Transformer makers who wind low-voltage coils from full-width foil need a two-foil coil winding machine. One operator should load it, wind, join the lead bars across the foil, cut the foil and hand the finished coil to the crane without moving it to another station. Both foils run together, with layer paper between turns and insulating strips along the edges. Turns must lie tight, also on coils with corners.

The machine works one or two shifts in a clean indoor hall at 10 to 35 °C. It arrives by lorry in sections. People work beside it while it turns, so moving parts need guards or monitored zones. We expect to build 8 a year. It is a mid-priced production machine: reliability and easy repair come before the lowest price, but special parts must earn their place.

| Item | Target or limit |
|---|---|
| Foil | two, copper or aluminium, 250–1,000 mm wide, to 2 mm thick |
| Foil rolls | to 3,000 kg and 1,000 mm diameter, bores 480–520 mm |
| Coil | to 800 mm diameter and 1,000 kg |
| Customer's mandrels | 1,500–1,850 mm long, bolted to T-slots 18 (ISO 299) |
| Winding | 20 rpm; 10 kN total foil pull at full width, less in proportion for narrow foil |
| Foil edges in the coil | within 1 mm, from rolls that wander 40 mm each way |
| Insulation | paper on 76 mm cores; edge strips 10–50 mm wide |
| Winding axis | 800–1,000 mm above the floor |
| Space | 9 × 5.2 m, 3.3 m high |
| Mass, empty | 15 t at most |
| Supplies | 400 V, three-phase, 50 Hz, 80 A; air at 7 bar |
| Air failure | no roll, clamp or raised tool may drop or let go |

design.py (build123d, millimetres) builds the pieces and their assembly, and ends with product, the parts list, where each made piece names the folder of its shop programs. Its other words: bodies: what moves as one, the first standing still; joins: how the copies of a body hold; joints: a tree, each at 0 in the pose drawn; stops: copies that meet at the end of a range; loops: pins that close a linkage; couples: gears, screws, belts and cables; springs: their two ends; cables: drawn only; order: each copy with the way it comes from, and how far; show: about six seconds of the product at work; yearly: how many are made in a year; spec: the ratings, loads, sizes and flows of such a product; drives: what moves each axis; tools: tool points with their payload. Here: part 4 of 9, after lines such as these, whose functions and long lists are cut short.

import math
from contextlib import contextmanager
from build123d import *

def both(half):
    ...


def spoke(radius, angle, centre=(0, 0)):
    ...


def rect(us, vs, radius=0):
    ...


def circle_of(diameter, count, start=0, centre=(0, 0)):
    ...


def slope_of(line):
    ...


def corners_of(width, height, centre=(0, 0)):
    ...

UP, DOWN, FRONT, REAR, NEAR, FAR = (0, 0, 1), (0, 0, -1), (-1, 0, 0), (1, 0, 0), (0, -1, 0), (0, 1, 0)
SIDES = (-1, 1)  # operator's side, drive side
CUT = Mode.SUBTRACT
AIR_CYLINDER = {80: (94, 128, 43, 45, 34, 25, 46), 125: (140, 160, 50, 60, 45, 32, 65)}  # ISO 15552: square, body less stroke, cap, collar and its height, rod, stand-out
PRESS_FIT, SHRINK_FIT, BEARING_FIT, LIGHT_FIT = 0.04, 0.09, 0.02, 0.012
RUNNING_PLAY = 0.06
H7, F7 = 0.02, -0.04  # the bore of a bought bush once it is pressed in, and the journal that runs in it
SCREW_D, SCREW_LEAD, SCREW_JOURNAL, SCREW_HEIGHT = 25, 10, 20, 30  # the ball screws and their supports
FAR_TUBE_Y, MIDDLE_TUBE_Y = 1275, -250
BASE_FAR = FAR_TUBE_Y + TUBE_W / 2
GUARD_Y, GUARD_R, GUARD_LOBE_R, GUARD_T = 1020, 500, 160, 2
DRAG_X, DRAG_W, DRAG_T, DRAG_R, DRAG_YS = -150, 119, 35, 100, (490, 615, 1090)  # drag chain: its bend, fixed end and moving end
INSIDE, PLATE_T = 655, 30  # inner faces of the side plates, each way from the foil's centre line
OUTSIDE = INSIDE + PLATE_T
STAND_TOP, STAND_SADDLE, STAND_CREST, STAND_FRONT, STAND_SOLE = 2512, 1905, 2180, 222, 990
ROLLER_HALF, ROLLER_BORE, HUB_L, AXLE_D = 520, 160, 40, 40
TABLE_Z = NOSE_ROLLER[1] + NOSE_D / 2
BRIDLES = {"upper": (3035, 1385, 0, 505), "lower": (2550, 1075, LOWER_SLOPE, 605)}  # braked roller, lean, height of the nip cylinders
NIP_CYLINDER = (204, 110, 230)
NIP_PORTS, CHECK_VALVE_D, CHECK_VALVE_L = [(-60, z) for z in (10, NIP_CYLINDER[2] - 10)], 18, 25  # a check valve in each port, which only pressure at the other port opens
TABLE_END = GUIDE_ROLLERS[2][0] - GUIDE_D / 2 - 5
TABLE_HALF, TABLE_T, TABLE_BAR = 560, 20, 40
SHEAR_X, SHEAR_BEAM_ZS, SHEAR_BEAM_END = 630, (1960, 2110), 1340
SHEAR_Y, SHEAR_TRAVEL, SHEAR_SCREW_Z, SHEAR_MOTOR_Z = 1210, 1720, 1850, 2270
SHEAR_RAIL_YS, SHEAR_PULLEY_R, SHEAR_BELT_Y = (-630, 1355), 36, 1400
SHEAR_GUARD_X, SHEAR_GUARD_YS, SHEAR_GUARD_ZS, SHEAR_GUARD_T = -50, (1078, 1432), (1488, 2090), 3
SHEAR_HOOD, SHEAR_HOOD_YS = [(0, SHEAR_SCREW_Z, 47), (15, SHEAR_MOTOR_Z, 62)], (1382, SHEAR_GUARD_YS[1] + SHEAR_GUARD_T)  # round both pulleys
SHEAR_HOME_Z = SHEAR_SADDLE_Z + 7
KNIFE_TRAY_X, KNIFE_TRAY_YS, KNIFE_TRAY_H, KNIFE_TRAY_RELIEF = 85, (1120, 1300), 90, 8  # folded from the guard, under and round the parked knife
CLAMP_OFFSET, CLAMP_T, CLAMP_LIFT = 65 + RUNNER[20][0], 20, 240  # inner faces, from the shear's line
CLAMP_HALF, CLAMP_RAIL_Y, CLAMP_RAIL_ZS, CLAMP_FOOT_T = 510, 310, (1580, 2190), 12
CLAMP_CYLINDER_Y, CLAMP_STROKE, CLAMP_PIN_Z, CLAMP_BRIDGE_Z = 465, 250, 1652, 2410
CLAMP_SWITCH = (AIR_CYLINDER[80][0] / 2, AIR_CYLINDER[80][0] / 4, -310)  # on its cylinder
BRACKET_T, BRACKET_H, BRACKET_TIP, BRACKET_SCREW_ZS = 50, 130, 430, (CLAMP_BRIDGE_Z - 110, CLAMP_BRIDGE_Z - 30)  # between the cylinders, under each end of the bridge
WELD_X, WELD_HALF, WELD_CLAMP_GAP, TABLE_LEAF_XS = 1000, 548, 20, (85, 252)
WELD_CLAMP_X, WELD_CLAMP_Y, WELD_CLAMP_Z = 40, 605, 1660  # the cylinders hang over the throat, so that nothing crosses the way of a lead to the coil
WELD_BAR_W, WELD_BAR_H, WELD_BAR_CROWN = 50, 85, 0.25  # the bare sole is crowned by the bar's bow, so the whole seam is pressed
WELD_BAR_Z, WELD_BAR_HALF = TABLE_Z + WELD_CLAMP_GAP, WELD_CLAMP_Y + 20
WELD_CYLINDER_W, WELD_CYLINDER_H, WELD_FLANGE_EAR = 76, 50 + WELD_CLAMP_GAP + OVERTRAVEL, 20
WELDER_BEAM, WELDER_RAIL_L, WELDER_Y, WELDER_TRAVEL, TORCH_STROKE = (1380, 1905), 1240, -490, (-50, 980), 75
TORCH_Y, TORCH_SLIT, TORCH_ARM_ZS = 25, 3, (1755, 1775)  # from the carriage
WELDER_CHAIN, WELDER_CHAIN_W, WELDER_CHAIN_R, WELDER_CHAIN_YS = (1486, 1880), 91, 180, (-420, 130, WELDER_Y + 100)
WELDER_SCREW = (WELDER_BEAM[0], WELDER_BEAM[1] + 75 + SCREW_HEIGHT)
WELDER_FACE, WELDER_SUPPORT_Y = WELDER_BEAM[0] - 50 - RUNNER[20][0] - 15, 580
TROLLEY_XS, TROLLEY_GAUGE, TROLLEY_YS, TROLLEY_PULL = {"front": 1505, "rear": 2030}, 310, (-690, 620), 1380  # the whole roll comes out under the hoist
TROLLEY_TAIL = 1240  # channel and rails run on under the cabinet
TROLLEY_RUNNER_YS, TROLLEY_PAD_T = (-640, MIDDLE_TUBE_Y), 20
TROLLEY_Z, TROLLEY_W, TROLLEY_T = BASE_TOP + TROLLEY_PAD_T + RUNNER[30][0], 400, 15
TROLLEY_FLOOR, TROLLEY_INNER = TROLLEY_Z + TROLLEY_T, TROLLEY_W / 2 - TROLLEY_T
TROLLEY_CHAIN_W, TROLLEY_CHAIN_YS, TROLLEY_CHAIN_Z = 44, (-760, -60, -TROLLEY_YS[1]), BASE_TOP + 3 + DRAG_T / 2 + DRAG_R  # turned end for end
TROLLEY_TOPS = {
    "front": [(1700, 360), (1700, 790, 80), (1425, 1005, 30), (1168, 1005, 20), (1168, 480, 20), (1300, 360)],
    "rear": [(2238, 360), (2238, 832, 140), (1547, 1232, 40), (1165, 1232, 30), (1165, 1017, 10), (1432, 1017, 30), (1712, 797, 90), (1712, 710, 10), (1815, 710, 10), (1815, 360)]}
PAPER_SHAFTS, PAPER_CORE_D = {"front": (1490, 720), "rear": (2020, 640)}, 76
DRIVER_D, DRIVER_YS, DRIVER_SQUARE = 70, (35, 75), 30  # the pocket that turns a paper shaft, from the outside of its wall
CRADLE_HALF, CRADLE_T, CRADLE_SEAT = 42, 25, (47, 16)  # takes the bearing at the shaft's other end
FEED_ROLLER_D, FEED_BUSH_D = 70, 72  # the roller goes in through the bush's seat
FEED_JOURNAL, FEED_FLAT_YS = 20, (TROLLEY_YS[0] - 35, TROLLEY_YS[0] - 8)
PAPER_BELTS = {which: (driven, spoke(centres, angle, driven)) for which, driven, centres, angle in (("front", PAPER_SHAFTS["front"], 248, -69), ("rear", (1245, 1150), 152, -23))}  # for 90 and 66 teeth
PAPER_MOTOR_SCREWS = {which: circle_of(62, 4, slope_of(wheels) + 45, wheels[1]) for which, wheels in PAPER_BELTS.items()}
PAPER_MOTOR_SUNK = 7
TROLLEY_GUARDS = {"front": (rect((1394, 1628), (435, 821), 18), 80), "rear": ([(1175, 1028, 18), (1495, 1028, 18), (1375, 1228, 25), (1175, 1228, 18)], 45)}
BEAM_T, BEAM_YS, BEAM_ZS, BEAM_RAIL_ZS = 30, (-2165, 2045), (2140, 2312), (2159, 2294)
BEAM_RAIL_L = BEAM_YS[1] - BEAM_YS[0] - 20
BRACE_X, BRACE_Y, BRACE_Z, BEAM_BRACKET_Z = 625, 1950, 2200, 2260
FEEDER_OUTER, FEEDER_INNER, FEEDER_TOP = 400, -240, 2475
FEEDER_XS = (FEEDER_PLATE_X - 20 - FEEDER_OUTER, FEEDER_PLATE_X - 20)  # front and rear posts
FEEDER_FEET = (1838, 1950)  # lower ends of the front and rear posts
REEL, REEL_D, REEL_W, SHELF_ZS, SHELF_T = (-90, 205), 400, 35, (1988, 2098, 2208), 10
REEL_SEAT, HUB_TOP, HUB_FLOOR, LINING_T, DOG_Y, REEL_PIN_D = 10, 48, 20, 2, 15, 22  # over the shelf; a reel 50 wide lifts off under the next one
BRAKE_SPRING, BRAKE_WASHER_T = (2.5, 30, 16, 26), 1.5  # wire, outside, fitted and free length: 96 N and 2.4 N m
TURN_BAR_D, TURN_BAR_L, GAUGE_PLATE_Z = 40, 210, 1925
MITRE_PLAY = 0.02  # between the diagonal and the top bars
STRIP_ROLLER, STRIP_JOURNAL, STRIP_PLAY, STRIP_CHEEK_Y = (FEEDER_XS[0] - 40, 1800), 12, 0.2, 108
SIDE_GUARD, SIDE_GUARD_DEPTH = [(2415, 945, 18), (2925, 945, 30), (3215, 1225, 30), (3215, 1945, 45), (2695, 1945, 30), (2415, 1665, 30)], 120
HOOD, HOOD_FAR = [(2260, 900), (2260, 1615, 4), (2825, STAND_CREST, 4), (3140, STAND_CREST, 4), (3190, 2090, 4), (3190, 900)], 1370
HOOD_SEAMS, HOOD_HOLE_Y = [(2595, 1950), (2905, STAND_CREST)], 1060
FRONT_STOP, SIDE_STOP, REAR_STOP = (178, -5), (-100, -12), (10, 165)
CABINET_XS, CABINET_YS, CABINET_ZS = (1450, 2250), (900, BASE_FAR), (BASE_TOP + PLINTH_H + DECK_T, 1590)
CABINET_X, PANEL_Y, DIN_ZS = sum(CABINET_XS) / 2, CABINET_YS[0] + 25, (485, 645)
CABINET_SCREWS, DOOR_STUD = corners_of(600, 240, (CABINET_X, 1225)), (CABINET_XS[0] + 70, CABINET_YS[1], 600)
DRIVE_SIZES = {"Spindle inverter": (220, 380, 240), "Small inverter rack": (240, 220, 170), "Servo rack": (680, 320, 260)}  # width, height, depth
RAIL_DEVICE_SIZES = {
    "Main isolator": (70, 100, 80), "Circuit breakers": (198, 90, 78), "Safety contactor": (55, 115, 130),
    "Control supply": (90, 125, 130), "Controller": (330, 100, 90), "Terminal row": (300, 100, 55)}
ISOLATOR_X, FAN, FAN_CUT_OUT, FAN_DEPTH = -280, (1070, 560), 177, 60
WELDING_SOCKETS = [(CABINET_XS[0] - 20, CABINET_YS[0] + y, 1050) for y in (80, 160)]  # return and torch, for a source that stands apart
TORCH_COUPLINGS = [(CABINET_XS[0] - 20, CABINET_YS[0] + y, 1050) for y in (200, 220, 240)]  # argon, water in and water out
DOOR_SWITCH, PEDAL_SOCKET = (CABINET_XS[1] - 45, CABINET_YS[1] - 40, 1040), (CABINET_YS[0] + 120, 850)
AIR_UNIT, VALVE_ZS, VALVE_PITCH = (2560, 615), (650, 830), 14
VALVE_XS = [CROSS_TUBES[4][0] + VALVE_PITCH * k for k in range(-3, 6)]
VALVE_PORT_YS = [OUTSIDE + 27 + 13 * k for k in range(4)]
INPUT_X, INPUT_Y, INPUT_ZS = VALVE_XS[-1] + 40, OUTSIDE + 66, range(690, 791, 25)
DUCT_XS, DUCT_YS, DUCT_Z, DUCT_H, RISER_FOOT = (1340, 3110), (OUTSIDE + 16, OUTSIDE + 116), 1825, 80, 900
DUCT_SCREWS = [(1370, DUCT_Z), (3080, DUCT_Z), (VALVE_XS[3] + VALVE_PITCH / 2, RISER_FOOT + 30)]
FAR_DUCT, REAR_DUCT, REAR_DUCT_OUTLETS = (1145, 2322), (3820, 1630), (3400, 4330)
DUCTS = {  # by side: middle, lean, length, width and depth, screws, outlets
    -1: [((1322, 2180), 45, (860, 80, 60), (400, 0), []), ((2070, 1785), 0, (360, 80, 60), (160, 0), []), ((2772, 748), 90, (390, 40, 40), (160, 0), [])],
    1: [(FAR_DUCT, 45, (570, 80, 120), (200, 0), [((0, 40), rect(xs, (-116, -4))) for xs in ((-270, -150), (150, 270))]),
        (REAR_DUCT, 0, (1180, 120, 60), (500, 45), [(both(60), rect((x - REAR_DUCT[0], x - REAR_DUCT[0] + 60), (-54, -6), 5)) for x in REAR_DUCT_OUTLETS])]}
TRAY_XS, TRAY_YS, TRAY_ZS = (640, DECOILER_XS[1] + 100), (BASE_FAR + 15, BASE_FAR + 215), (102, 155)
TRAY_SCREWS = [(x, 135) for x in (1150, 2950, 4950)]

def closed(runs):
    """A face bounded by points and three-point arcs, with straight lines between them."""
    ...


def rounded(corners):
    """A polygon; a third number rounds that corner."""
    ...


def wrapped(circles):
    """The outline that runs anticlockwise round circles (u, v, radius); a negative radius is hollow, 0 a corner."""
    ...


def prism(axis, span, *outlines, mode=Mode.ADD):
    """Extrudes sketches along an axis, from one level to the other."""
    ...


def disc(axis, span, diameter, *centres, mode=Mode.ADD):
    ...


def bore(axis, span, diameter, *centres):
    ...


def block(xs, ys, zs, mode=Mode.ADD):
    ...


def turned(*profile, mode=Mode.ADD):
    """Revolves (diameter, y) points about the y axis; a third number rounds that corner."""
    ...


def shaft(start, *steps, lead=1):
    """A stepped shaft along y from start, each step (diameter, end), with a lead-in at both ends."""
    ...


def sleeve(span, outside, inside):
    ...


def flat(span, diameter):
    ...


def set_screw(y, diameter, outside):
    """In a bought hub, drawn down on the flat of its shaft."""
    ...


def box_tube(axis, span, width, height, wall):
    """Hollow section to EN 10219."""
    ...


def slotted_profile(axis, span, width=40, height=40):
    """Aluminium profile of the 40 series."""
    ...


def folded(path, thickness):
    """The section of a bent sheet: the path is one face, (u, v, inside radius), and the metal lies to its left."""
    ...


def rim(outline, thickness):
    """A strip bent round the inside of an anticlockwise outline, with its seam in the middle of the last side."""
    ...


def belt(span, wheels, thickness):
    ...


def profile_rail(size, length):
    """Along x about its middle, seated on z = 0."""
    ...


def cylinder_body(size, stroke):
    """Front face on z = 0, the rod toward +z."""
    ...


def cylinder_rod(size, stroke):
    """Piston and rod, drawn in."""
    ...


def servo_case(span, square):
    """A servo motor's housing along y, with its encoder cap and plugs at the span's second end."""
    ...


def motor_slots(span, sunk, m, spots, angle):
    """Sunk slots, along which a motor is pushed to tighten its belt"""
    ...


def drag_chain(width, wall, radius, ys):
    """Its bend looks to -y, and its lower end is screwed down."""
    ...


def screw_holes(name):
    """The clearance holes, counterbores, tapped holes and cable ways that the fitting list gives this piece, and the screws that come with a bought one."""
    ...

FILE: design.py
def make_shear_motor_shaft():
    with BuildPart() as piece:
        shaft(-99.9, (20 + F7, 55))
        flat((24, 55), 20)
    return piece.part


def make_belt_pulley():  # a pair has its flanges on opposite sides
    with BuildPart() as piece:
        seat = 20 + F7 - LIGHT_FIT
        turned((seat, -14), (82, -14), (82, -11), (2 * SHEAR_PULLEY_R, -11), (2 * SHEAR_PULLEY_R, 14), (seat, 14))
        set_screw(0, 20, 2 * SHEAR_PULLEY_R)
    return piece.part


def make_shear_belt():
    with BuildPart() as piece:
        belt(both(10), [(0, z, SHEAR_PULLEY_R) for z in (SHEAR_SCREW_Z, SHEAR_MOTOR_Z)], 4)
    return piece.part


def make_shear_guard(tray=True):
    with BuildPart() as piece:
        x, t, (near, far), (bottom, top) = SHEAR_GUARD_X, SHEAR_GUARD_T, SHEAR_GUARD_YS, SHEAR_GUARD_ZS
        prism("x", (x - t, x), [(near, bottom), (far, bottom, 110), (far, top), (near, top)])
        prism("z", (SHEAR_SCREW_Z, top), folded([(x, near), (x, far + t), (0, far + t)], t))
        prism("y", (far + t, far + 2 * t), wrapped(SHEAR_HOOD))  # this flange covers the belt
        bore("y", (far + t, far + 2 * t), 14, (0, SHEAR_HOME_Z))  # for the switch's plug
        if tray:
            floor, rim_z, end = bottom - 2 * t, bottom + KNIFE_TRAY_H, KNIFE_TRAY_YS[1] + KNIFE_TRAY_RELIEF
            prism("y", KNIFE_TRAY_YS, folded([(x - t, rim_z), (x - t, floor), (KNIFE_TRAY_X, floor), (KNIFE_TRAY_X, rim_z)], t))
            prism("x", (x - t + KNIFE_TRAY_RELIEF, KNIFE_TRAY_X - KNIFE_TRAY_RELIEF), folded([(KNIFE_TRAY_YS[0], floor), (end, floor), (end, rim_z)], t))
        screw_holes("Shear guard")
    return piece.part


def make_shear_belt_guard():
    with BuildPart() as piece:
        prism("y", SHEAR_HOOD_YS, wrapped(SHEAR_HOOD))
        prism("y", SHEAR_HOOD_YS, wrapped([(x, z, r - GUARD_T) for x, z, r in SHEAR_HOOD]), mode=CUT)
        block((SHEAR_GUARD_X, 0), SHEAR_HOOD_YS, [sum(SHEAR_BEAM_ZS) / 2 + v for v in both(0.25)], CUT)  # seam
    return piece.part


def make_clamp_runner_plate():
    with BuildPart() as piece:
        block(both(7.5), both(CLAMP_RAIL_Y + 106), both(40))
        screw_holes("Clamp runner plate")
    return piece.part


def clamp_plate(outline):
    prism("x", both(CLAMP_T / 2), [(-y, z, r) for y, z, r in outline[::-1]] + outline)
    bore("x", both(CLAMP_T), 20, *[(y, CLAMP_PIN_Z) for y in both(CLAMP_CYLINDER_Y)])


def make_front_clamp():
    with BuildPart() as piece:
        clamp_plate([(CLAMP_HALF, TABLE_Z + CLAMP_FOOT_T, 0), (CLAMP_HALF, 1675, 20), (375, 1675, 40), (375, 2200, 10), (238, 2200, 10), (238, 1690, 90)])
        bore("x", both(CLAMP_T), 11, *[(y, z) for y in both(CLAMP_RAIL_Y + 18) for z in range(1640, 2180, 60)])
        screw_holes("Front clamp")
    return piece.part


def make_rear_clamp():
    with BuildPart() as piece:
        clamp_plate([(CLAMP_HALF, TABLE_Z + CLAMP_FOOT_T, 0), (CLAMP_HALF, 1675, 20), (375, 1675, 40), (375, 2195, 10)])
        prism("x", both(CLAMP_T), rect(both(230), (1735, 2040), 100), mode=CUT)
        bore("x", both(CLAMP_T), 40, *[(y, 2155) for y in both(215)])  # for slings
        screw_holes("Rear clamp")
    return piece.part


def make_clamp_foot():
    with BuildPart() as piece:
        block(both(42), both(CLAMP_HALF), (0, CLAMP_FOOT_T))
    return piece.part


def make_clamp_rail():
    with BuildPart() as piece:
        profile_rail(20, CLAMP_RAIL_ZS[1] - CLAMP_RAIL_ZS[0])
        screw_holes("Clamp rail")
    return piece.part


def make_clamp_cylinder():
    with BuildPart() as piece:
        cylinder_body(80, CLAMP_STROKE)
        x, y, top = CLAMP_SWITCH
        prism("x", (x - 8, x), *[rect((y - 4, y + 4), (z - 15, z + 15)) for z in (top, -65)])  # position switches
        screw_holes("Clamp cylinder")
    return piece.part


def make_clamp_cylinder_rod():
    with BuildPart() as piece:
        pin = CLAMP_BRIDGE_Z - AIR_CYLINDER[80][1] - CLAMP_STROKE - CLAMP_PIN_Z - CLAMP_LIFT - 5
        cylinder_rod(80, CLAMP_STROKE)
        prism("z", (46, 58), circle_of(34, 6))
        disc("z", (58, pin - 45), 34)
        prism("x", both(20), rect(both(20), (pin - 48, pin + 25), 8))
        block(both(CLAMP_T / 2 + 0.1), both(20), (pin - 32, pin + 25), CUT)
        bore("x", both(20), 20, (0, pin))
    return piece.part


def make_clamp_bridge():
    with BuildPart() as piece:
        half = [(-45, 400, 20), (-158, 400, 10), (-158, 520, 10), (-70, 520, 10), (-70, INSIDE, 0), (158, INSIDE, 0), (158, 400, 10), (45, 400, 20)]
        prism("z", (0, 20), half + [(x, -y, r) for x, y, r in half[::-1]])
        screw_holes("Clamp bridge")
    return piece.part


def make_bridge_bracket():  # takes the cylinders' thrust to the side plate
    with BuildPart() as piece:
        prism("x", both(BRACKET_T / 2), [(BRACKET_TIP, 0), (BRACKET_TIP, -20), (INSIDE - 40, -BRACKET_H, 20), (INSIDE, -BRACKET_H), (INSIDE, 0)])
        screw_holes("Bridge bracket")
    return piece.part


def make_bridge_profile():
    with BuildPart() as piece:
        slotted_profile("y", both(365))
        screw_holes("Bridge profile")
    return piece.part


# --- Lead welder


def make_weld_bed():
    with BuildPart() as piece:
        block((SHEAR_X + 118, TABLE_END), both(WELD_HALF), (-20, 0))
        screw_holes("Weld bed")
    return piece.part


def make_table_leaf():
    with BuildPart() as piece:
        block(TABLE_LEAF_XS, both(TABLE_HALF), (-TABLE_T, 0))
    return piece.part


def make_backing_bar():
    with BuildPart() as piece:
        block(both(75), both(WELD_HALF), (-TABLE_T, 0))
        block(both(3), both(WELD_HALF), (-1.5, 0), CUT)  # root groove
        screw_holes("Backing bar")
    return piece.part


def make_weld_clamp_cylinder():
    with BuildPart() as piece:
        half = WELD_CYLINDER_W / 2
        prism("z", (0, WELD_CYLINDER_H), [(-half, -half, 8), (half, -half, 8), (half, half), (-half, half)])
        block(both(half), (half, INSIDE - WELD_CLAMP_Y), (-WELD_FLANGE_EAR, WELD_CYLINDER_H + WELD_FLANGE_EAR))
        bore("z", (15, WELD_CYLINDER_H - 15), 63)
        bore("z", (0, 15), 20.2)
        screw_holes("Weld clamp cylinder")
    return piece.part

def make_weld_clamp_rod():
    with BuildPart() as piece:
        disc("z", (WELD_CYLINDER_H - 34.9, WELD_CYLINDER_H - 15.1), 62.8)
        disc("z", (WELD_BAR_Z + WELD_BAR_H - WELD_CLAMP_Z, WELD_CYLINDER_H - 20), 20)
        screw_holes("Weld clamp rod")
    return piece.part


def make_weld_clamp_bar():  # bevelled toward the seam, for the torch
    with BuildPart() as piece:
        half = WELD_BAR_W / 2
        prism("y", both(WELD_BAR_HALF), [(-half, -1), (half, -1), (half, WELD_BAR_H), (13 - half, WELD_BAR_H), (-half, 4)])
        sole = [(-WELD_BAR_HALF, WELD_BAR_CROWN), (0, 0), (WELD_BAR_HALF, WELD_BAR_CROWN)]
        prism("x", both(half), closed([sole, [(WELD_BAR_HALF, -1)], [(-WELD_BAR_HALF, -1)]]), mode=CUT)
        screw_holes("Weld clamp bar")
    return piece.part


def make_welder_beam():
    with BuildPart() as piece:
        box_tube("y", both(INSIDE - 20), 100, 150, 8)
        screw_holes("Welder beam")
    return piece.part


def make_beam_end():
    with BuildPart() as piece:
        prism("y", both(10), rect(both(50), both(75), 16))
        screw_holes("Beam end")
    return piece.part


def make_welder_rail():
    with BuildPart() as piece:
        profile_rail(20, WELDER_RAIL_L)
        screw_holes("Welder rail")
    return piece.part


def make_welder_screw():
    with BuildPart() as piece:
        shaft(-WELDER_SUPPORT_Y - 20, (SCREW_JOURNAL, 15.1 - WELDER_SUPPORT_Y), (SCREW_D, WELDER_SUPPORT_Y - 15.1), (SCREW_JOURNAL, OUTSIDE - 35))
        flat((OUTSIDE - 62, OUTSIDE - 35), SCREW_JOURNAL)
    return piece.part


def make_welder_carriage():
    with BuildPart() as piece:
        prism("x", (0, 15), rect((-70, 150), (1780, 2090), 10))
        screw_holes("Welder carriage")
    return piece.part


def make_welder_nut_holder():
    with BuildPart() as piece:
        block((WELDER_FACE + 15 - WELDER_SCREW[0], 36), (0, 50), both(26))
        bore("y", (0, 50), 40)
        screw_holes("Welder nut holder")
    return piece.part


def make_torch_slide():
    with BuildPart() as piece:
        prism("z", (1800, 2020), rect((-60, 0), both(45), 6))
        bore("z", (1870, 1975), 40, (-30, 0))
        disc("z", (2020, 2020 + CHECK_VALVE_L), CHECK_VALVE_D, (-40, 0), (-20, 0))  # check valves keep the torch up when the air fails
        block((-42.1, -17.9), both(12.1), (1800, 1870), CUT)
        screw_holes("Torch slide")
    return piece.part


def make_torch_slide_ram():
    with BuildPart() as piece:
        disc("z", (1870.1 + TORCH_STROKE, 1974.9), 39.8, (-30, 0))
        block((-42, -18), both(12), (1775, 1950))
        screw_holes("Torch slide ram")
    return piece.part


def make_torch_arm():
    with BuildPart() as piece:
        root, (near, far) = WELDER_FACE - 30, (TORCH_Y + v for v in both(24))
        prism("z", TORCH_ARM_ZS, [(WELD_X - 34, near, 4), (WELD_X + 30, near), (root + 22, -24, 15), (root + 22, 20, 15), (WELD_X + 30, far), (WELD_X - 34, far, 4)])
        bore("z", TORCH_ARM_ZS, 30, (WELD_X, TORCH_Y))
        block((WELD_X - 34, WELD_X), [TORCH_Y + v for v in both(TORCH_SLIT / 2)], TORCH_ARM_ZS, CUT)  # a screw across this slit clamps the torch at the height of its work
        screw_holes("Torch arm")
    return piece.part


def make_torch():
    with BuildPart() as piece:
        turned((0, 0), (4, 6), (4, 12), (16, 12), (22, 60), (30, 70), (30, 250), (14, 260), (14, 320), (0, 320))
    return piece.part


def make_wire_feeder():
    with BuildPart() as piece:
        prism("z", (1830, 1990), rect((-170, 0), (52, 150), 12))
        disc("y", (36, 52), 100, (-118, 1900))
        screw_holes("Wire feeder")
    return piece.part


def make_hose_saddle():
    with BuildPart() as piece:
        prism("z", (2025, 2090), folded([(0, -60), (0, 140, 24), (-240, 140, 60), (-240, 40)], 3))
    return piece.part


def make_welder_drag_chain():
    with BuildPart() as piece:
        drag_chain(WELDER_CHAIN_W, 8, WELDER_CHAIN_R, WELDER_CHAIN_YS)
        screw_holes("Welder drag chain")
    return piece.part


def make_welder_chain_trough():
    with BuildPart() as piece:
        (x, z), (bend, fixed, _) = WELDER_CHAIN, WELDER_CHAIN_YS
        front, rear, floor = WELDER_BEAM[0] + 50, x + WELDER_CHAIN_W / 2 + 10, z - WELDER_CHAIN_R - DRAG_T / 2 - 3
        prism("y", (bend - 20, fixed + 30), folded([(front, WELDER_BEAM[1]), (front, floor), (rear, floor), (rear, floor + 50)], 3))
        screw_holes("Welder chain trough")
    return piece.part


def make_chain_arm():  # takes a drag chain's moving end
    with BuildPart() as piece:
        block((WELDER_FACE + 15 - WELDER_CHAIN[0] - WELDER_CHAIN_W / 2, 0), both(20), (1, 11))
    return piece.part


# --- Paper trolleys


def make_trolley_pad():
    with BuildPart() as piece:
        prism("z", (0, TROLLEY_PAD_T), rect(both(TROLLEY_GAUGE / 2 + 55), (TROLLEY_RUNNER_YS[0] - 35, TROLLEY_RUNNER_YS[1] + 35), 5))
        prism("z", (0, TROLLEY_PAD_T), rect(both(TROLLEY_GAUGE / 2 - 55), (TROLLEY_RUNNER_YS[0] - 60, TROLLEY_RUNNER_YS[1] - 45), 20), mode=CUT)
        screw_holes("Trolley pad")
    return piece.part


def make_trolley_rail():
    with BuildPart() as piece:
        profile_rail(30, TROLLEY_TAIL - TROLLEY_YS[0])
        screw_holes("Trolley rail")
    return piece.part


def make_trolley_channel():
    with BuildPart() as piece:
        prism("y", (TROLLEY_YS[0], TROLLEY_TAIL), folded([(-TROLLEY_W / 2, 120), (-TROLLEY_W / 2, 0, 24), (TROLLEY_W / 2, 0, 24), (TROLLEY_W / 2, 120)], TROLLEY_T))
        screw_holes("Trolley channel")
    return piece.part


def make_trolley_drag_chain():
    with BuildPart() as piece:
        drag_chain(TROLLEY_CHAIN_W, 5, DRAG_R, TROLLEY_CHAIN_YS)
        screw_holes("Trolley drag chain")
    return piece.part


def make_trolley_chain_tray():
    with BuildPart() as piece:
        side = [(47, MIDDLE_TUBE_Y - 30, 5), (47, -110, 10), (145, -110, 10), (145, CABINET_YS[0] - 5, 10)]
        prism("z", (0, 3), side + [(-x, y, r) for x, y, r in side[::-1]])
        screw_holes("Trolley chain tray")
    return piece.part


def trolley_wall(which):
    x, span = TROLLEY_XS[which], (0, TROLLEY_T)
    prism("y", span, [(x - TROLLEY_INNER, 360), (x - TROLLEY_INNER, TROLLEY_FLOOR, 25), (x + TROLLEY_INNER, TROLLEY_FLOOR, 25), (x + TROLLEY_INNER, 360), *TROLLEY_TOPS[which]])
    prism("y", span, *[rect((x + u - 18, x + u + 18), (325, 385), 10) for u in (-120, -40, 40, 120)], mode=CUT)


def make_front_trolley_face():
    with BuildPart() as piece:
        trolley_wall("front")
        bore("y", (0, TROLLEY_T), 26, *PAPER_BELTS["front"])
        motor_slots((0, TROLLEY_T), (0, PAPER_MOTOR_SUNK), 6, PAPER_MOTOR_SCREWS["front"], slope_of(PAPER_BELTS["front"]))
        screw_holes("Front trolley face")
    return piece.part


def make_front_trolley_back():
    with BuildPart() as piece:
        trolley_wall("front")
        bore("y", (0, TROLLEY_T), 40, (1380, 950))  # for a sling
    return piece.part


def make_rear_trolley_face():
    with BuildPart() as piece:
        trolley_wall("rear")
        prism("y", (0, TROLLEY_T), *[rounded(rect((u, u + 55), both(11), 4)).moved(Pos(2115, 562) * Rot(0, 0, 45)) for u in (0, 70)], mode=CUT)  # sight slots
        bore("y", (0, TROLLEY_T), 24, (1590, 1095), (1932, 935))
        bore("y", (0, TROLLEY_T), 26, *PAPER_BELTS["rear"])
        motor_slots((0, TROLLEY_T), (0, PAPER_MOTOR_SUNK), 6, PAPER_MOTOR_SCREWS["rear"], slope_of(PAPER_BELTS["rear"]))
        screw_holes("Rear trolley face")
    return piece.part


def make_rear_trolley_back():
    with BuildPart() as piece:
        trolley_wall("rear")
        bore("y", (0, TROLLEY_T), 26, PAPER_SHAFTS["rear"])
        bore("y", (0, TROLLEY_T), FEED_BUSH_D, PAPER_BELTS["rear"][0])
        bore("y", (0, TROLLEY_T), 40, (1900, 960))  # for a sling
        screw_holes("Rear trolley back")
    return piece.part


def make_paper_shaft():
    with BuildPart() as piece:
        (near, far), (_, width) = TROLLEY_YS, CRADLE_SEAT
        wall = far - TROLLEY_T
        shaft(near + DRIVER_YS[1] + 1, (PAPER_CORE_D - 2, wall - CRADLE_T - 2), (20, wall - width + 4), (36, wall - 4), (20, wall - 0.5))
        prism("z", both(DRIVER_SQUARE / 2), rect(both(DRIVER_SQUARE / 2 - 0.05), (near + DRIVER_YS[0] + 0.5, near + DRIVER_YS[1] + 12), 10))
        prism("z", both(PAPER_CORE_D / 2), rect(both(7), both(ROLLER_HALF), 6))  # lugs, which a bladder presses into the core
        bore("z", (PAPER_CORE_D / 2 - 8, PAPER_CORE_D / 2), 12, (0, near + 110))  # filling valve
        screw_holes("Paper shaft")
    return piece.part


def make_paper_shaft_bearing():
    with BuildPart() as piece:
        diameter, width = CRADLE_SEAT
        turned((20.1, 0.1), (diameter, 0.1), (diameter, width - 0.1), (20.1, width - 0.1), (20.1, width - 3.95), (36.1, width - 3.95), (36.1, 3.95), (20.1, 3.95))
    return piece.part


def make_paper_shaft_driver():
    with BuildPart() as piece:
        shaft(-35, (20 + F7, 20.1), (DRIVER_D, DRIVER_YS[1]))
        prism("z", (-DRIVER_SQUARE / 2, DRIVER_D), rect(both(DRIVER_SQUARE / 2), (DRIVER_YS[0], DRIVER_YS[1] + 20), 10), mode=CUT)
        flat((-35, -8), 20)
        screw_holes("Paper shaft driver")
    return piece.part


def make_paper_shaft_cradle():
    with BuildPart() as piece:
        diameter, width = CRADLE_SEAT
        prism("y", (-CRADLE_T, 0), rect(both(CRADLE_HALF), both(CRADLE_HALF), 5))
        for depth, across in ((width, diameter + 0.1), (CRADLE_T, 30)):
            prism("y", (-depth, 0), wrapped([(0, z, across / 2) for z in (0, 2 * CRADLE_HALF)]), mode=CUT)
        screw_holes("Paper shaft cradle")
    return piece.part


def make_paper_feed_roller():
    with BuildPart() as piece:
        shaft(FEED_FLAT_YS[0], (FEED_JOURNAL + F7, TROLLEY_YS[0] + 20.1), (FEED_ROLLER_D, TROLLEY_YS[1] - 20.1), (FEED_JOURNAL, TROLLEY_YS[1]))
        flat(FEED_FLAT_YS, FEED_JOURNAL)
    return piece.part


def make_feed_roller_bush():
    with BuildPart() as piece:
        seat, journal = FEED_BUSH_D + SHRINK_FIT, 20 + RUNNING_PLAY
        turned((22, -20), (FEED_BUSH_D - 2, -20), (seat, -17), (seat, 0), (FEED_BUSH_D + 8, 0), (FEED_BUSH_D + 8, 5), (journal, 5), (journal, -19))
    return piece.part


def make_paper_motor_shaft():
    with BuildPart() as piece:
        shaft(-50, (20 + F7, 59.9))
        flat((-50, -18), 20)
    return piece.part


def make_paper_motor():  # it lies along the wall, outside the paper's width
    with BuildPart() as piece:
        prism("x", (-60, 45), rect(both(42), both(42), 8))
        servo_case((42, 200), 80)
        bore("x", (-60, 0), 20.1)
        screw_holes("Paper motor")
    return piece.part


def make_paper_shaft_motor():
    with BuildPart() as piece:
        disc("y", (0, 8), 118)
        disc("y", (0, 110), 80)
        servo_case((110, 250), 80)
        bore("y", (0, 60), 36.1)
        screw_holes("Paper shaft motor")
    return piece.part


def make_paper_shaft_motor_hub():
    with BuildPart() as piece:
        sleeve((1, 59.9), 36, 20 + F7 - LIGHT_FIT)
        set_screw(20, 20, 36)
    return piece.part


def make_front_paper_belt():
    with BuildPart() as piece:
        belt(both(10), [(*spot, SHEAR_PULLEY_R) for spot in PAPER_BELTS["front"]], 4)
    return piece.part


def make_rear_paper_belt():
    with BuildPart() as piece:
        belt(both(10), [(*spot, SHEAR_PULLEY_R) for spot in PAPER_BELTS["rear"]], 4)
    return piece.part


def make_front_belt_guard_face():
    with BuildPart() as piece:
        prism("y", (0, GUARD_T), TROLLEY_GUARDS["front"][0])
        screw_holes("Front belt guard face")
    return piece.part


def make_front_belt_guard_rim():
    with BuildPart() as piece:
        prism("y", (GUARD_T, TROLLEY_GUARDS["front"][1]), rim(TROLLEY_GUARDS["front"][0], GUARD_T))
    return piece.part


def make_rear_belt_guard_face():
    with BuildPart() as piece:
        prism("y", (0, GUARD_T), TROLLEY_GUARDS["rear"][0])
        screw_holes("Rear belt guard face")
    return piece.part


def make_rear_belt_guard_rim():
    with BuildPart() as piece:
        prism("y", (GUARD_T, TROLLEY_GUARDS["rear"][1]), rim(TROLLEY_GUARDS["rear"][0], GUARD_T))
    return piece.part


def bow(half, reach, diameter):
    path = Wire.make_polygon([(-half, 0, 0), (-half, -reach, 0), (half, -reach, 0), (half, 0, 0)], close=False)
    path = path.fillet_2d(diameter, path.vertices().sort_by(Axis.Y)[:2])
    sweep(Face(Wire.make_circle(diameter / 2, Plane((-half, 0, 0), z_dir=NEAR))), path)


def make_trolley_handle():
    with BuildPart() as piece:
        bow(100, 45, 22)
        screw_holes("Trolley handle")
    return piece.part


def button_box(width, height, depth, buttons, stop_spot=None):
    """Its back lies on y = 0."""
    prism("y", (-depth, 0), rect(both(width / 2), both(height / 2), 6))
    disc("y", (-depth - 6, -depth), 28, *buttons)
    disc("y", (-depth - 12, -depth), 20, *buttons)
    if stop_spot:
        bore("y", (-depth, 22 - depth), 22, stop_spot)


def make_trolley_button_box():
    with BuildPart() as piece:
        button_box(280, 76, 50, [(x, z) for x in range(-100, 101, 40) for z in both(16)])
        screw_holes("Trolley button box")
    return piece.part


def make_paper_roll_sensor():
    with BuildPart() as piece:
        block((-90, 40), (-6, 0), both(16))
        block((40, 90), (-28, 0), both(18))
        disc("x", (-70, 40), 18, (-16, 0))
        screw_holes("Paper roll sensor")
    return piece.part


# --- Overhead beam and edge strip feeders


def make_overhead_beam():
    with BuildPart() as piece:
        block((0, BEAM_T), BEAM_YS, BEAM_ZS)
        screw_holes("Overhead beam")
    return piece.part


def make_overhead_rail():
    with BuildPart() as piece:
        profile_rail(30, BEAM_RAIL_L)
        screw_holes("Overhead rail")
    return piece.part


def make_beam_bracket():
    with BuildPart() as piece:
        prism("z", both(30), [(0, 0), (130, 0), (130, 20), (60, 20, 12), (25, 70), (0, 70)])
        screw_holes("Beam bracket")
    return piece.part


def make_beam_brace():
    with BuildPart() as piece:
        run, rise = BRACE_Y - OUTSIDE, BRACE_X - STAND_FRONT
        length, lean = math.hypot(run, rise), math.degrees(math.atan2(rise, run))
        slotted_profile("y", (-20, length + 20), 40, 80)
        prism("z", both(40), *[rounded(o).rotate(Axis.Z, -lean) for o in (rect(both(60), (-60, 0)), rect((-rise - 60, -rise), (0, run + 100)))], mode=CUT)  # mitres
        screw_holes("Beam brace")
    return piece.part


def make_front_lamp():
    with BuildPart() as piece:
        prism("y", both(450), rect(both(15), (-30, 0), 6))
        screw_holes("Front lamp")
    return piece.part


def make_feeder_carriage():
    with BuildPart() as piece:
        prism("x", (0, 15), rect(both(FEEDER_OUTER / 2 + 20), (2122, 2338), 6))
        prism("x", (0, 15), *[rect(both(75), (z - 32, z + 32), 31) for z in (2180, 2275)], mode=CUT)
        screw_holes("Feeder carriage")
    return piece.part


def make_feeder_front_post():
    with BuildPart() as piece:
        slotted_profile("z", (FEEDER_FEET[0], FEEDER_TOP - 20))
        screw_holes("Feeder front post")
    return piece.part


def make_feeder_rear_post():
    with BuildPart() as piece:
        slotted_profile("z", (FEEDER_FEET[1], FEEDER_TOP - 20))
        screw_holes("Feeder rear post")
    return piece.part


def make_feeder_top_bar():
    with BuildPart() as piece:
        slotted_profile("y", both(FEEDER_OUTER / 2 - 20))
        screw_holes("Feeder top bar")
    return piece.part


def make_feeder_front_bar():
    with BuildPart() as piece:
        slotted_profile("y", both(-FEEDER_INNER / 2 - 20))
        screw_holes("Feeder front bar")
    return piece.part


def make_feeder_diagonal():
    with BuildPart() as piece:
        slotted_profile("x", both(math.hypot(FEEDER_XS[1] - FEEDER_XS[0], FEEDER_OUTER) / 2))
        turn = -math.degrees(math.atan2(FEEDER_OUTER, FEEDER_XS[1] - FEEDER_XS[0]))
        prism("z", both(20), rounded(rect((-400, (FEEDER_XS[1] - FEEDER_XS[0]) / 2 - 20 - MITRE_PLAY), (20 + MITRE_PLAY - FEEDER_OUTER / 2, 400))).rotate(Axis.Z, turn), mode=Mode.INTERSECT)  # mitres
        screw_holes("Feeder diagonal")
    return piece.part


def make_feeder_corner():
    with BuildPart() as piece:
        prism("z", both(20), rect(both(20), both(20), 2))
        screw_holes("Feeder corner")
    return piece.part


def make_feeder_foot_bar():
    with BuildPart() as piece:
        slotted_profile("y", both(160))
        screw_holes("Feeder foot bar")
    return piece.part


def make_reel_shelf():
    with BuildPart() as piece:
        front, rear = FEEDER_XS
        prism("z", both(SHELF_T / 2), [(front - 20, 20), (rear - 20, 20), (rear - 20, FEEDER_OUTER + 20), (front - 20, FEEDER_OUTER + 20, 205)])
        bore("z", both(SHELF_T), REEL_PIN_D, REEL)
        for s in SIDES:  # sinks the pin's head, whichever way up the shelf lies
            bore("z", (s * SHELF_T / 2, s * (SHELF_T / 2 - 1.5)), REEL_PIN_D + 6, REEL)
        screw_holes("Reel shelf")
    return piece.part


def make_reel_pin():
    with BuildPart() as piece:
        shaft(-1 - SHELF_T, (REEL_PIN_D + 5, 1.5 - SHELF_T), (REEL_PIN_D + PRESS_FIT, 0), (REEL_PIN_D - RUNNING_PLAY, HUB_FLOOR + 8), (18.4, HUB_FLOOR + 11), (20, HUB_TOP))
    return piece.part


def make_reel_hub():
    with BuildPart() as piece:
        turned((REEL_PIN_D, LINING_T), (110, LINING_T), (110, REEL_SEAT), (90, REEL_SEAT), (90, HUB_TOP - 2), (86, HUB_TOP), (56, HUB_TOP), (56, HUB_FLOOR), (REEL_PIN_D, HUB_FLOOR))
        screw_holes("Reel hub")
    return piece.part


def make_reel_brake_lining():
    with BuildPart() as piece:
        sleeve((0, LINING_T), 100, 70)
    return piece.part


def make_reel_brake_washer():
    with BuildPart() as piece:
        sleeve((HUB_FLOOR, HUB_FLOOR + BRAKE_WASHER_T), 38, REEL_PIN_D + 0.2)
    return piece.part


def make_reel_brake_spring():
    with BuildPart() as piece:
        wire, outside, fitted, _ = BRAKE_SPRING
        disc("z", (0, fitted), outside)
        bore("z", (0, fitted), outside - 2 * wire)
    return piece.part


def make_strip_reel():
    with BuildPart() as piece:
        sleeve((REEL_SEAT, REEL_SEAT + REEL_W), REEL_D, 90.4)
        block((0, 52), (REEL_SEAT, DOG_Y + 6), both(4.4), CUT)  # the notch in its core
    return piece.part


def make_turning_bar():  # lays the upright strip flat
    with BuildPart() as piece:
        reach = -FEEDER_INNER / 2 - 20
        shaft(-147, (24, -TURN_BAR_L / 2 - 6), (52, -TURN_BAR_L / 2), (TURN_BAR_D, TURN_BAR_L / 2), (52, TURN_BAR_L / 2 + 6), (24, 147))
        prism("x", both(30), rounded(rect(both(reach), both(200))).rotate(Axis.Z, -45), mode=Mode.INTERSECT)  # mitres
        screw_holes("Turning bar")
    return piece.part


def make_strip_roller_cheek():
    with BuildPart() as piece:
        prism("y", both(5), wrapped([(0, 0, 20), *[(x, FEEDER_FEET[0] - STRIP_ROLLER[1], 0) for x in (20, -20)]]))
        bore("y", both(5), STRIP_JOURNAL)
        screw_holes("Strip roller cheek")
    return piece.part


def make_strip_roller():
    with BuildPart() as piece:
        journal, shoulder, end = STRIP_JOURNAL - STRIP_PLAY, STRIP_CHEEK_Y - 5.3, STRIP_CHEEK_Y + 5
        shaft(-end, (journal, -shoulder), (44, -38), (72, -26), (44, 26), (72, 38), (44, shoulder), (journal, end))  # each groove takes a strip 50 wide
    return piece.part


def make_gauge_plate():
    with BuildPart() as piece:
        prism("x", both(2), rect((-20, 400), both(52), 3))
        bore("x", both(2), 76, *[(y, 0) for y in (140, 240, 340)])
        screw_holes("Gauge plate")
    return piece.part


def make_strip_finger():
    with BuildPart() as piece:
        prism("y", both(6), [(-15, 0), (-15, -12), (76, -12, 4), (-30, -135), (-15, -148), (113, 0, 4)])
        screw_holes("Strip finger")
    return piece.part


def make_feeder_handle():
    with BuildPart() as piece:
        bow(60, 40, 16)
        screw_holes("Feeder handle")
    return piece.part


# --- Guards, controls and cabinet


def make_side_guard_face():
    with BuildPart() as piece:
        prism("y", (0, GUARD_T), SIDE_GUARD)
        screw_holes("Side guard face")
    return piece.part


def make_side_guard_rim():
    with BuildPart() as piece:
        prism("y", (GUARD_T, SIDE_GUARD_DEPTH), rim(SIDE_GUARD[1:] + SIDE_GUARD[:1], GUARD_T))
        x, (width, depth, _) = BRIDLES["upper"][0], NIP_CYLINDER
        block((x - width / 2 - 3, x + width / 2 + 3), (SIDE_GUARD_DEPTH - depth - 1, SIDE_GUARD_DEPTH), (1930, 1950), CUT)
    return piece.part


def seam_hole(seam, side):
    lean = slope_of(HOOD[seam + 1:seam + 3])
    with Locations(at(spoke(22 * side, lean, HOOD_SEAMS[seam]), HOOD_HOLE_Y) * Rot(0, -lean, 0)):
        Cylinder(4, 10 * GUARD_T, mode=CUT)


def make_hood_front():
    with BuildPart() as piece:
        prism("y", (OUTSIDE, HOOD_FAR), folded([*HOOD[:2], spoke(-3, 45, HOOD_SEAMS[0])], GUARD_T))
        along = [(DUCT_Z + rise - HOOD[1][1]) * math.sqrt(2) for rise in both(DUCT_H / 2 + 4)]
        prism("y", (OUTSIDE, DUCT_YS[1] + 3), rounded(rect(along, both(10))).moved(Pos(*HOOD[1][:2]) * Rot(0, 0, 45)), mode=CUT)  # passes the duct
        seam_hole(0, -1)
    return piece.part


def make_hood_crown():
    with BuildPart() as piece:
        prism("y", (OUTSIDE, HOOD_FAR), folded([HOOD_SEAMS[0], HOOD[2], HOOD_SEAMS[1]], GUARD_T))
        seam_hole(0, 1)
        seam_hole(1, -1)
    return piece.part


def make_hood_back():
    with BuildPart() as piece:
        prism("y", (OUTSIDE, HOOD_FAR), folded([spoke(3, 0, HOOD_SEAMS[1]), *HOOD[3:]], GUARD_T))
        block((HOOD[-1][0], HOOD[-1][0] + GUARD_T), (OUTSIDE, OUTSIDE + 55), (REAR_DUCT[1] - 15, REAR_DUCT[1] + 15), CUT)  # cable way
        seam_hole(1, 1)
    return piece.part


def make_hood_end():
    with BuildPart() as piece:
        prism("y", (-GUARD_T, 0), HOOD)
        prism("y", (-GUARD_T, 0), *[rect((x, x + 200), (z, z + 8), 3) for x in (2650, 2900) for z in range(1700, 1900, 25)], mode=CUT)  # vents
    return piece.part


def make_hood_tab():
    with BuildPart() as piece:
        prism("y", (0, 10), [(0, -30), (35, -30, 5), (35, 30, 5), (0, 30)])
        screw_holes("Hood tab")
    return piece.part


def make_front_button_box():
    with BuildPart() as piece:
        button_box(440, 120, 75, [(x, z) for x in range(-190, 111, 50) for z in (-33, 15)], FRONT_STOP)
        screw_holes("Front button box")
    return piece.part


def make_side_button_box():
    with BuildPart() as piece:
        button_box(290, 80, 50, [(x, z) for x in range(-52, 109, 40) for z in both(16)], SIDE_STOP)
        screw_holes("Side button box")
    return piece.part


def make_rear_button_box():
    with BuildPart() as piece:
        button_box(120, 430, 75, [(x, z) for x in (-14, 34) for z in range(-184, 105, 48)], REAR_STOP)
        screw_holes("Rear button box")
    return piece.part


def trunking(length, width, depth):
    """Along x, its back on y = 0."""
    prism("x", both(length / 2), rect((-depth, 0), both(width / 2), 3))
    prism("x", both(length / 2), rect((2 - depth, -2), both(width / 2 - 2)), mode=CUT)


def duct_place(s, middle, lean):
    return at(middle, s * OUTSIDE) * Rot(0, lean, 0) * facing(-s)


def duct(sizes, outlets):
    with BuildPart() as piece:
        trunking(*sizes)
        for span, outline in outlets:
            prism("z", span, outline, mode=CUT)
    return piece.part


def ducts(s):
    add([duct_place(s, middle, lean) * duct(sizes, outlets) for middle, lean, sizes, _, outlets in DUCTS[s]])


def make_near_ducts():
    with BuildPart() as piece:
        ducts(-1)
        screw_holes("Near ducts")
    return piece.part


def make_safety_scanner():
    with BuildPart() as piece:
        block(both(52), (-8, 0), (-95, 70))
        for span in ((-95, -85), (5, 80)):
            prism("z", span, wrapped([(0, -92, 74), (45, -8, 0), (-45, -8, 0)]))
        prism("x", both(80), [(-85, 80), (-170, 80), (-170, 35)], mode=CUT)  # display
        screw_holes("Safety scanner")
    return piece.part


def make_scanner_window():
    with BuildPart() as piece:
        turned((0, -85), (124, -85), (124, -72), (100, -70), (132, 5), (0, 5))
    return piece.part


def make_cabinet():
    with BuildPart() as piece:
        (x0, x1), (y0, y1), (z0, z1) = CABINET_XS, CABINET_YS, CABINET_ZS
        block((x0, x1), (y0, y1), (z0, z1))
        block((x0 + 2, x1 - 2), (y0 + 2, y1 - 2), (z0 + 3, z1 - 2), CUT)
        block((x0 + 25, x1 - 25), (y1 - 2, y1), (z0 + 25, z1 - 25), CUT)
        block((x0 + 30, x1 - 30), (PANEL_Y - 4, PANEL_Y), (z0 + 40, z1 - 40))  # mounting plate
        disc("y", (y0 + 2, PANEL_Y - 4), 20, *corners_of(700, 1080, (CABINET_X, (z0 + z1) / 2)))
        for z in (z0 + 200, z1 - 260):  # hinges
            block((x0 - 20, x0), (y1 - 20, y1 + 22), (z - 20, z))
            disc("z", (z, z + 60), 10, (x0 - 10, y1 + 12))
        add([Solid.make_cone(d / 2 + 5.5, d / 2 + 3, 25, Plane(place)) for place, d in GLANDS])
        add([Solid.make_cylinder(d / 2 + 0.2, 27, Plane(place).offset(-2)) for place, d in GLANDS], mode=CUT)
        disc("x", (x0 - 50, x0), 40, *[spot[1:] for spot in WELDING_SOCKETS])
        bore("x", (x0 - 50, x0 - 35), 13, *[spot[1:] for spot in WELDING_SOCKETS])
        prism("x", (x1 - 2, x1), rounded(rect(both(FAN_CUT_OUT / 2), both(FAN_CUT_OUT / 2))).moved(Pos(*FAN)), mode=CUT)
        prism("x", (x0 - 20, x0), rect((y1 - 240, y1 - 36), (z1 - 250, z1 - 46), 6))  # outlet filter
        prism("x", (x0 - 20, x0 + 2), *[rect((y1 - 222, y1 - 54), (z, z + 8)) for z in range(z1 - 232, z1 - 60, 20)], mode=CUT)
        disc("x", (x0 + 2, x0 + 14), 32, (PANEL_Y + 40, DIN_ZS[1]))  # ring nut of the isolator's handle
        disc("x", (x0 - 35, x0), 16, *[spot[1:] for spot in TORCH_COUPLINGS])
        disc("x", (x0 - 25, x0), 28, PEDAL_SOCKET)
        block((DOOR_SWITCH[0] - 15, x1 - 2), (DOOR_SWITCH[1], y1 - 2), (DOOR_SWITCH[2] - 15, DOOR_SWITCH[2] + 15))
        disc("y", (y1 - 2, y1 + 19.9), 10, DOOR_SWITCH[::2])  # its plunger
        screw_holes("Cabinet")
    return piece.part


def make_cabinet_door():
    with BuildPart() as piece:
        (x0, x1), y, (z0, z1) = CABINET_XS, CABINET_YS[1], CABINET_ZS
        block((x0 + 6, x1 - 2), (y + 0.1, y + 22), (z0 + 4, z1 - 4))
        block((x0 + 8, x1 - 4), (y, y + 20), (z0 + 6, z1 - 6), CUT)
        for z in (z0 + 200.1, z1 - 259.9):
            prism("z", (z, z + 55), wrapped([(x0 - 10, y + 12, 9), (x0 + 7, y + 6, 0), (x0 + 7, y + 20, 0)]))
            bore("z", (z, z + 55), 10.1, (x0 - 10, y + 12))
        prism("y", (y + 22, y + 40), rect((x1 - 60, x1 - 30), (910, 1070), 10))  # lock handle
        disc("y", (y, y + 20), 8, DOOR_STUD[::2])  # earth stud
    return piece.part


def make_filter_fan():
    with BuildPart() as piece:
        half = FAN_CUT_OUT / 2
        prism("x", (0, 6), rect(both(half + 10), both(half + 10), 6))
        block((-25, 0), both(half - 0.1), both(half - 0.1))
        prism("y", both(20), *[[(-2, s * (half - 1)), (-2, s * (half + 0.6)), (-10, s * (half - 1))] for s in SIDES])  # catches
        disc("x", (-FAN_DEPTH, -25), 150)
        prism("x", (-10, 6), *[rect(both(half - 10), (z - 4, z + 4)) for z in range(-70, 71, 20)], mode=CUT)
        bore("x", (-FAN_DEPTH, -10), 40, *circle_of(95, 6))
    return piece.part


def make_isolator_handle():
    with BuildPart() as piece:
        prism("y", (-12, 0), rect(both(33), both(33), 6))
        prism("y", (-40, -12), rect(both(8), both(35), 6))
        disc("y", (0, 12), 22)
        block(both(3), (12, CABINET_X + ISOLATOR_X - RAIL_DEVICE_SIZES["Main isolator"][0] / 2 - CABINET_XS[0]), both(3))
        bore("x", both(8), 8, (-26, 20))  # for a padlock
    return piece.part


def make_air_service_unit():
    with BuildPart() as piece:
        block(both(110), (0, 5), both(50))
        prism("x", both(130), rect((5, 80), both(32), 8))
        disc("x", (-165, -130), 22, (45, 0))  # coupling for the shop's air
        disc("z", (32, 62), 40, (-85, 45))  # lockable shut-off valve
        disc("z", (-160, 100), 56, (0, 45))  # filter bowl and regulator
        disc("y", (80, 105), 50)  # gauge
        block((65, 105), (25, 65), (32, 85))  # dump valve
        screw_holes("Air service unit")
    return piece.part


def make_valve_island():
    with BuildPart() as piece:
        xs = (VALVE_XS[0] - 50, VALVE_XS[-1] + 30)
        block(xs, (OUTSIDE, OUTSIDE + 80), (VALVE_ZS[0] + 15, VALVE_ZS[1] - 15))
        prism("y", (OUTSIDE + 80, OUTSIDE + 110), *[rect((x - 6.5, x + 6.5), (z, z + 65)) for x in VALVE_XS for z in (VALVE_ZS[0] + 20, VALVE_ZS[1] - 85)])
        disc("z", VALVE_ZS, 12, *[(x, y) for x in VALVE_XS for y in VALVE_PORT_YS])
        disc("z", VALVE_ZS, 22, (VALVE_XS[0] - 30, OUTSIDE + 45))  # supply below, silencer above
        disc("x", (xs[1], INPUT_X), 14, *[(INPUT_Y, z) for z in INPUT_ZS])  # sensor inputs
        screw_holes("Valve island")
    return piece.part


def make_far_ducts():
    with BuildPart() as piece:
        (y0, y1), low, high = DUCT_YS, DUCT_Z - DUCT_H / 2, DUCT_Z + DUCT_H / 2
        for wall, mode in ((0, Mode.ADD), (2, CUT)):
            block(DUCT_XS, (y0 + wall, y1 - wall), (low + wall, high - wall), mode)
            block((VALVE_XS[0] - 12 + wall, VALVE_XS[-1] + 8 - wall), (y0 + wall, y0 + 60 - wall), (RISER_FOOT, low + wall), mode)
        disc("y", (OUTSIDE, y0), 20, *DUCT_SCREWS)
        for level, outlets in ((low, ((CABINET_XS[0], CABINET_XS[1]), (2625, 2675))), (high, ((1430, 1480), (VALVE_XS[0], VALVE_XS[-1])))):
            prism("z", (level, DUCT_Z), *[rect(xs, (y0 + 3, y1 - 3), 3) for xs in outlets], mode=CUT)
        ducts(1)
        screw_holes("Far ducts")
    return piece.part

def make_cable_tray():
    with BuildPart() as piece:
        (y0, y1), (z0, z1) = TRAY_YS, TRAY_ZS
        prism("x", TRAY_XS, folded([(y0, z1), (y0, z0), (y1, z0), (y1, z1)], 1.5))
        disc("y", (BASE_FAR, y0), 20, *TRAY_SCREWS)
        screw_holes("Cable tray")
    return piece.part


def device(width, height, depth):
    """A drive on the mounting plate, with lugs above and below and a terminal row."""
    block(both(width / 2), (0, depth), both(height / 2))
    prism("z", both(height / 2), *[rect((x, x + 8), (6, depth / 4)) for x in range(11 - width // 2, width // 2 - 14, 14)], mode=CUT)  # heat sink
    block(both(width / 2), (0, 3), both(height / 2 + 20))
    block(both(width / 2 - 8), (depth, depth + 12), (10 - height / 2, 40 - height / 2))


def make_spindle_inverter():
    with BuildPart() as piece:
        device(*DRIVE_SIZES["Spindle inverter"])
        screw_holes("Spindle inverter")
    return piece.part


def make_servo_rack():
    with BuildPart() as piece:
        device(*DRIVE_SIZES["Servo rack"])
        screw_holes("Servo rack")
    return piece.part


def make_small_inverter_rack():
    with BuildPart() as piece:
        device(*DRIVE_SIZES["Small inverter rack"])
        screw_holes("Small inverter rack")
    return piece.part


def make_mounting_rail():
    with BuildPart() as piece:
        prism("x", both(350), [(0, -13.5), (0, 13.5), (6.5, 13.5), (6.5, 17.5), (7.5, 17.5), (7.5, 12.5), (1, 12.5), (1, -12.5), (7.5, -12.5), (7.5, -17.5), (6.5, -17.5), (6.5, -13.5)])
        screw_holes("Mounting rail")
    return piece.part


def rail_device(width, height, depth):
    """Its foot hooks behind the lips of a top-hat rail."""
    block(both(width / 2), (3.5, depth - 16), both(height / 2))
    block(both(width / 2), (depth - 16, depth), both(22.5))
    prism("x", both(width / 2), [(3.5, -16.4), (3.5, 16.4), (6.3, 16.4), (6.3, 17.65), (7.5, 17.65), (7.5, -17.65), (6.3, -17.65), (6.3, -16.4)], mode=CUT)


def make_main_isolator():
    with BuildPart() as piece:
        rail_device(*RAIL_DEVICE_SIZES["Main isolator"])
    return piece.part


def make_circuit_breakers():
    with BuildPart() as piece:
        rail_device(*RAIL_DEVICE_SIZES["Circuit breakers"])
    return piece.part


def make_safety_contactor():
    with BuildPart() as piece:
        rail_device(*RAIL_DEVICE_SIZES["Safety contactor"])
    return piece.part


def make_control_supply():
    with BuildPart() as piece:
        rail_device(*RAIL_DEVICE_SIZES["Control supply"])
    return piece.part


def make_controller():
    with BuildPart() as piece:
        rail_device(*RAIL_DEVICE_SIZES["Controller"])
    return piece.part


def make_terminal_row():
    with BuildPart() as piece:
        rail_device(*RAIL_DEVICE_SIZES["Terminal row"])
    return piece.part


# --- Fitting. Each module lists its copies in the order of assembly; its screws give the pieces their holes.
PLACES, HOLES, SCREWS, SCREW_SETS, KITS, THREADS, BODIES = {}, {}, {}, {}, {}, {}, {"frame": []}
JOINS, JOINTS, STOPS, LOOPS, COUPLES, DRIVES, SPRINGS = [], [], [], [], [], [], []
STAGES = {name: [] for name in ("base", "winder", "decoilers", "between the plates", "near plate", "plate screws", "outside", "covers")}
LINES, GLANDS, TAKEN = [], [], {}
DATUMS, STEPS = [Location()], [STAGES["base"]]
HERE = Location()
WAY_IN = 2000


def aim(origin, z_way, x_way=None):
    return Plane(origin, x_dir=x_way, z_dir=z_way).location


def facing(s):
    """Turns a piece that is drawn for the far side over for the near one."""
    return Rot(90 - 90 * s, 0, 0)


def at(spot, y=0):
    return Pos(spot[0], y, spot[1])


def point(spot, frame=None):
    return [round(v, 4) + 0 for v in ((frame or DATUMS[-1]) * Pos(*spot)).position]


def heading(way, frame=None):
    frame = frame or DATUMS[-1]
    return [round(v, 7) + 0 for v in (frame * Pos(*way)).position - frame.position]


def place_of(copy):
    piece, _, number = copy.rpartition("-")
    return PLACES[piece][int(number) - 1]


def body_of(copy):
    return next(body for body, members in BODIES.items() if copy in members)
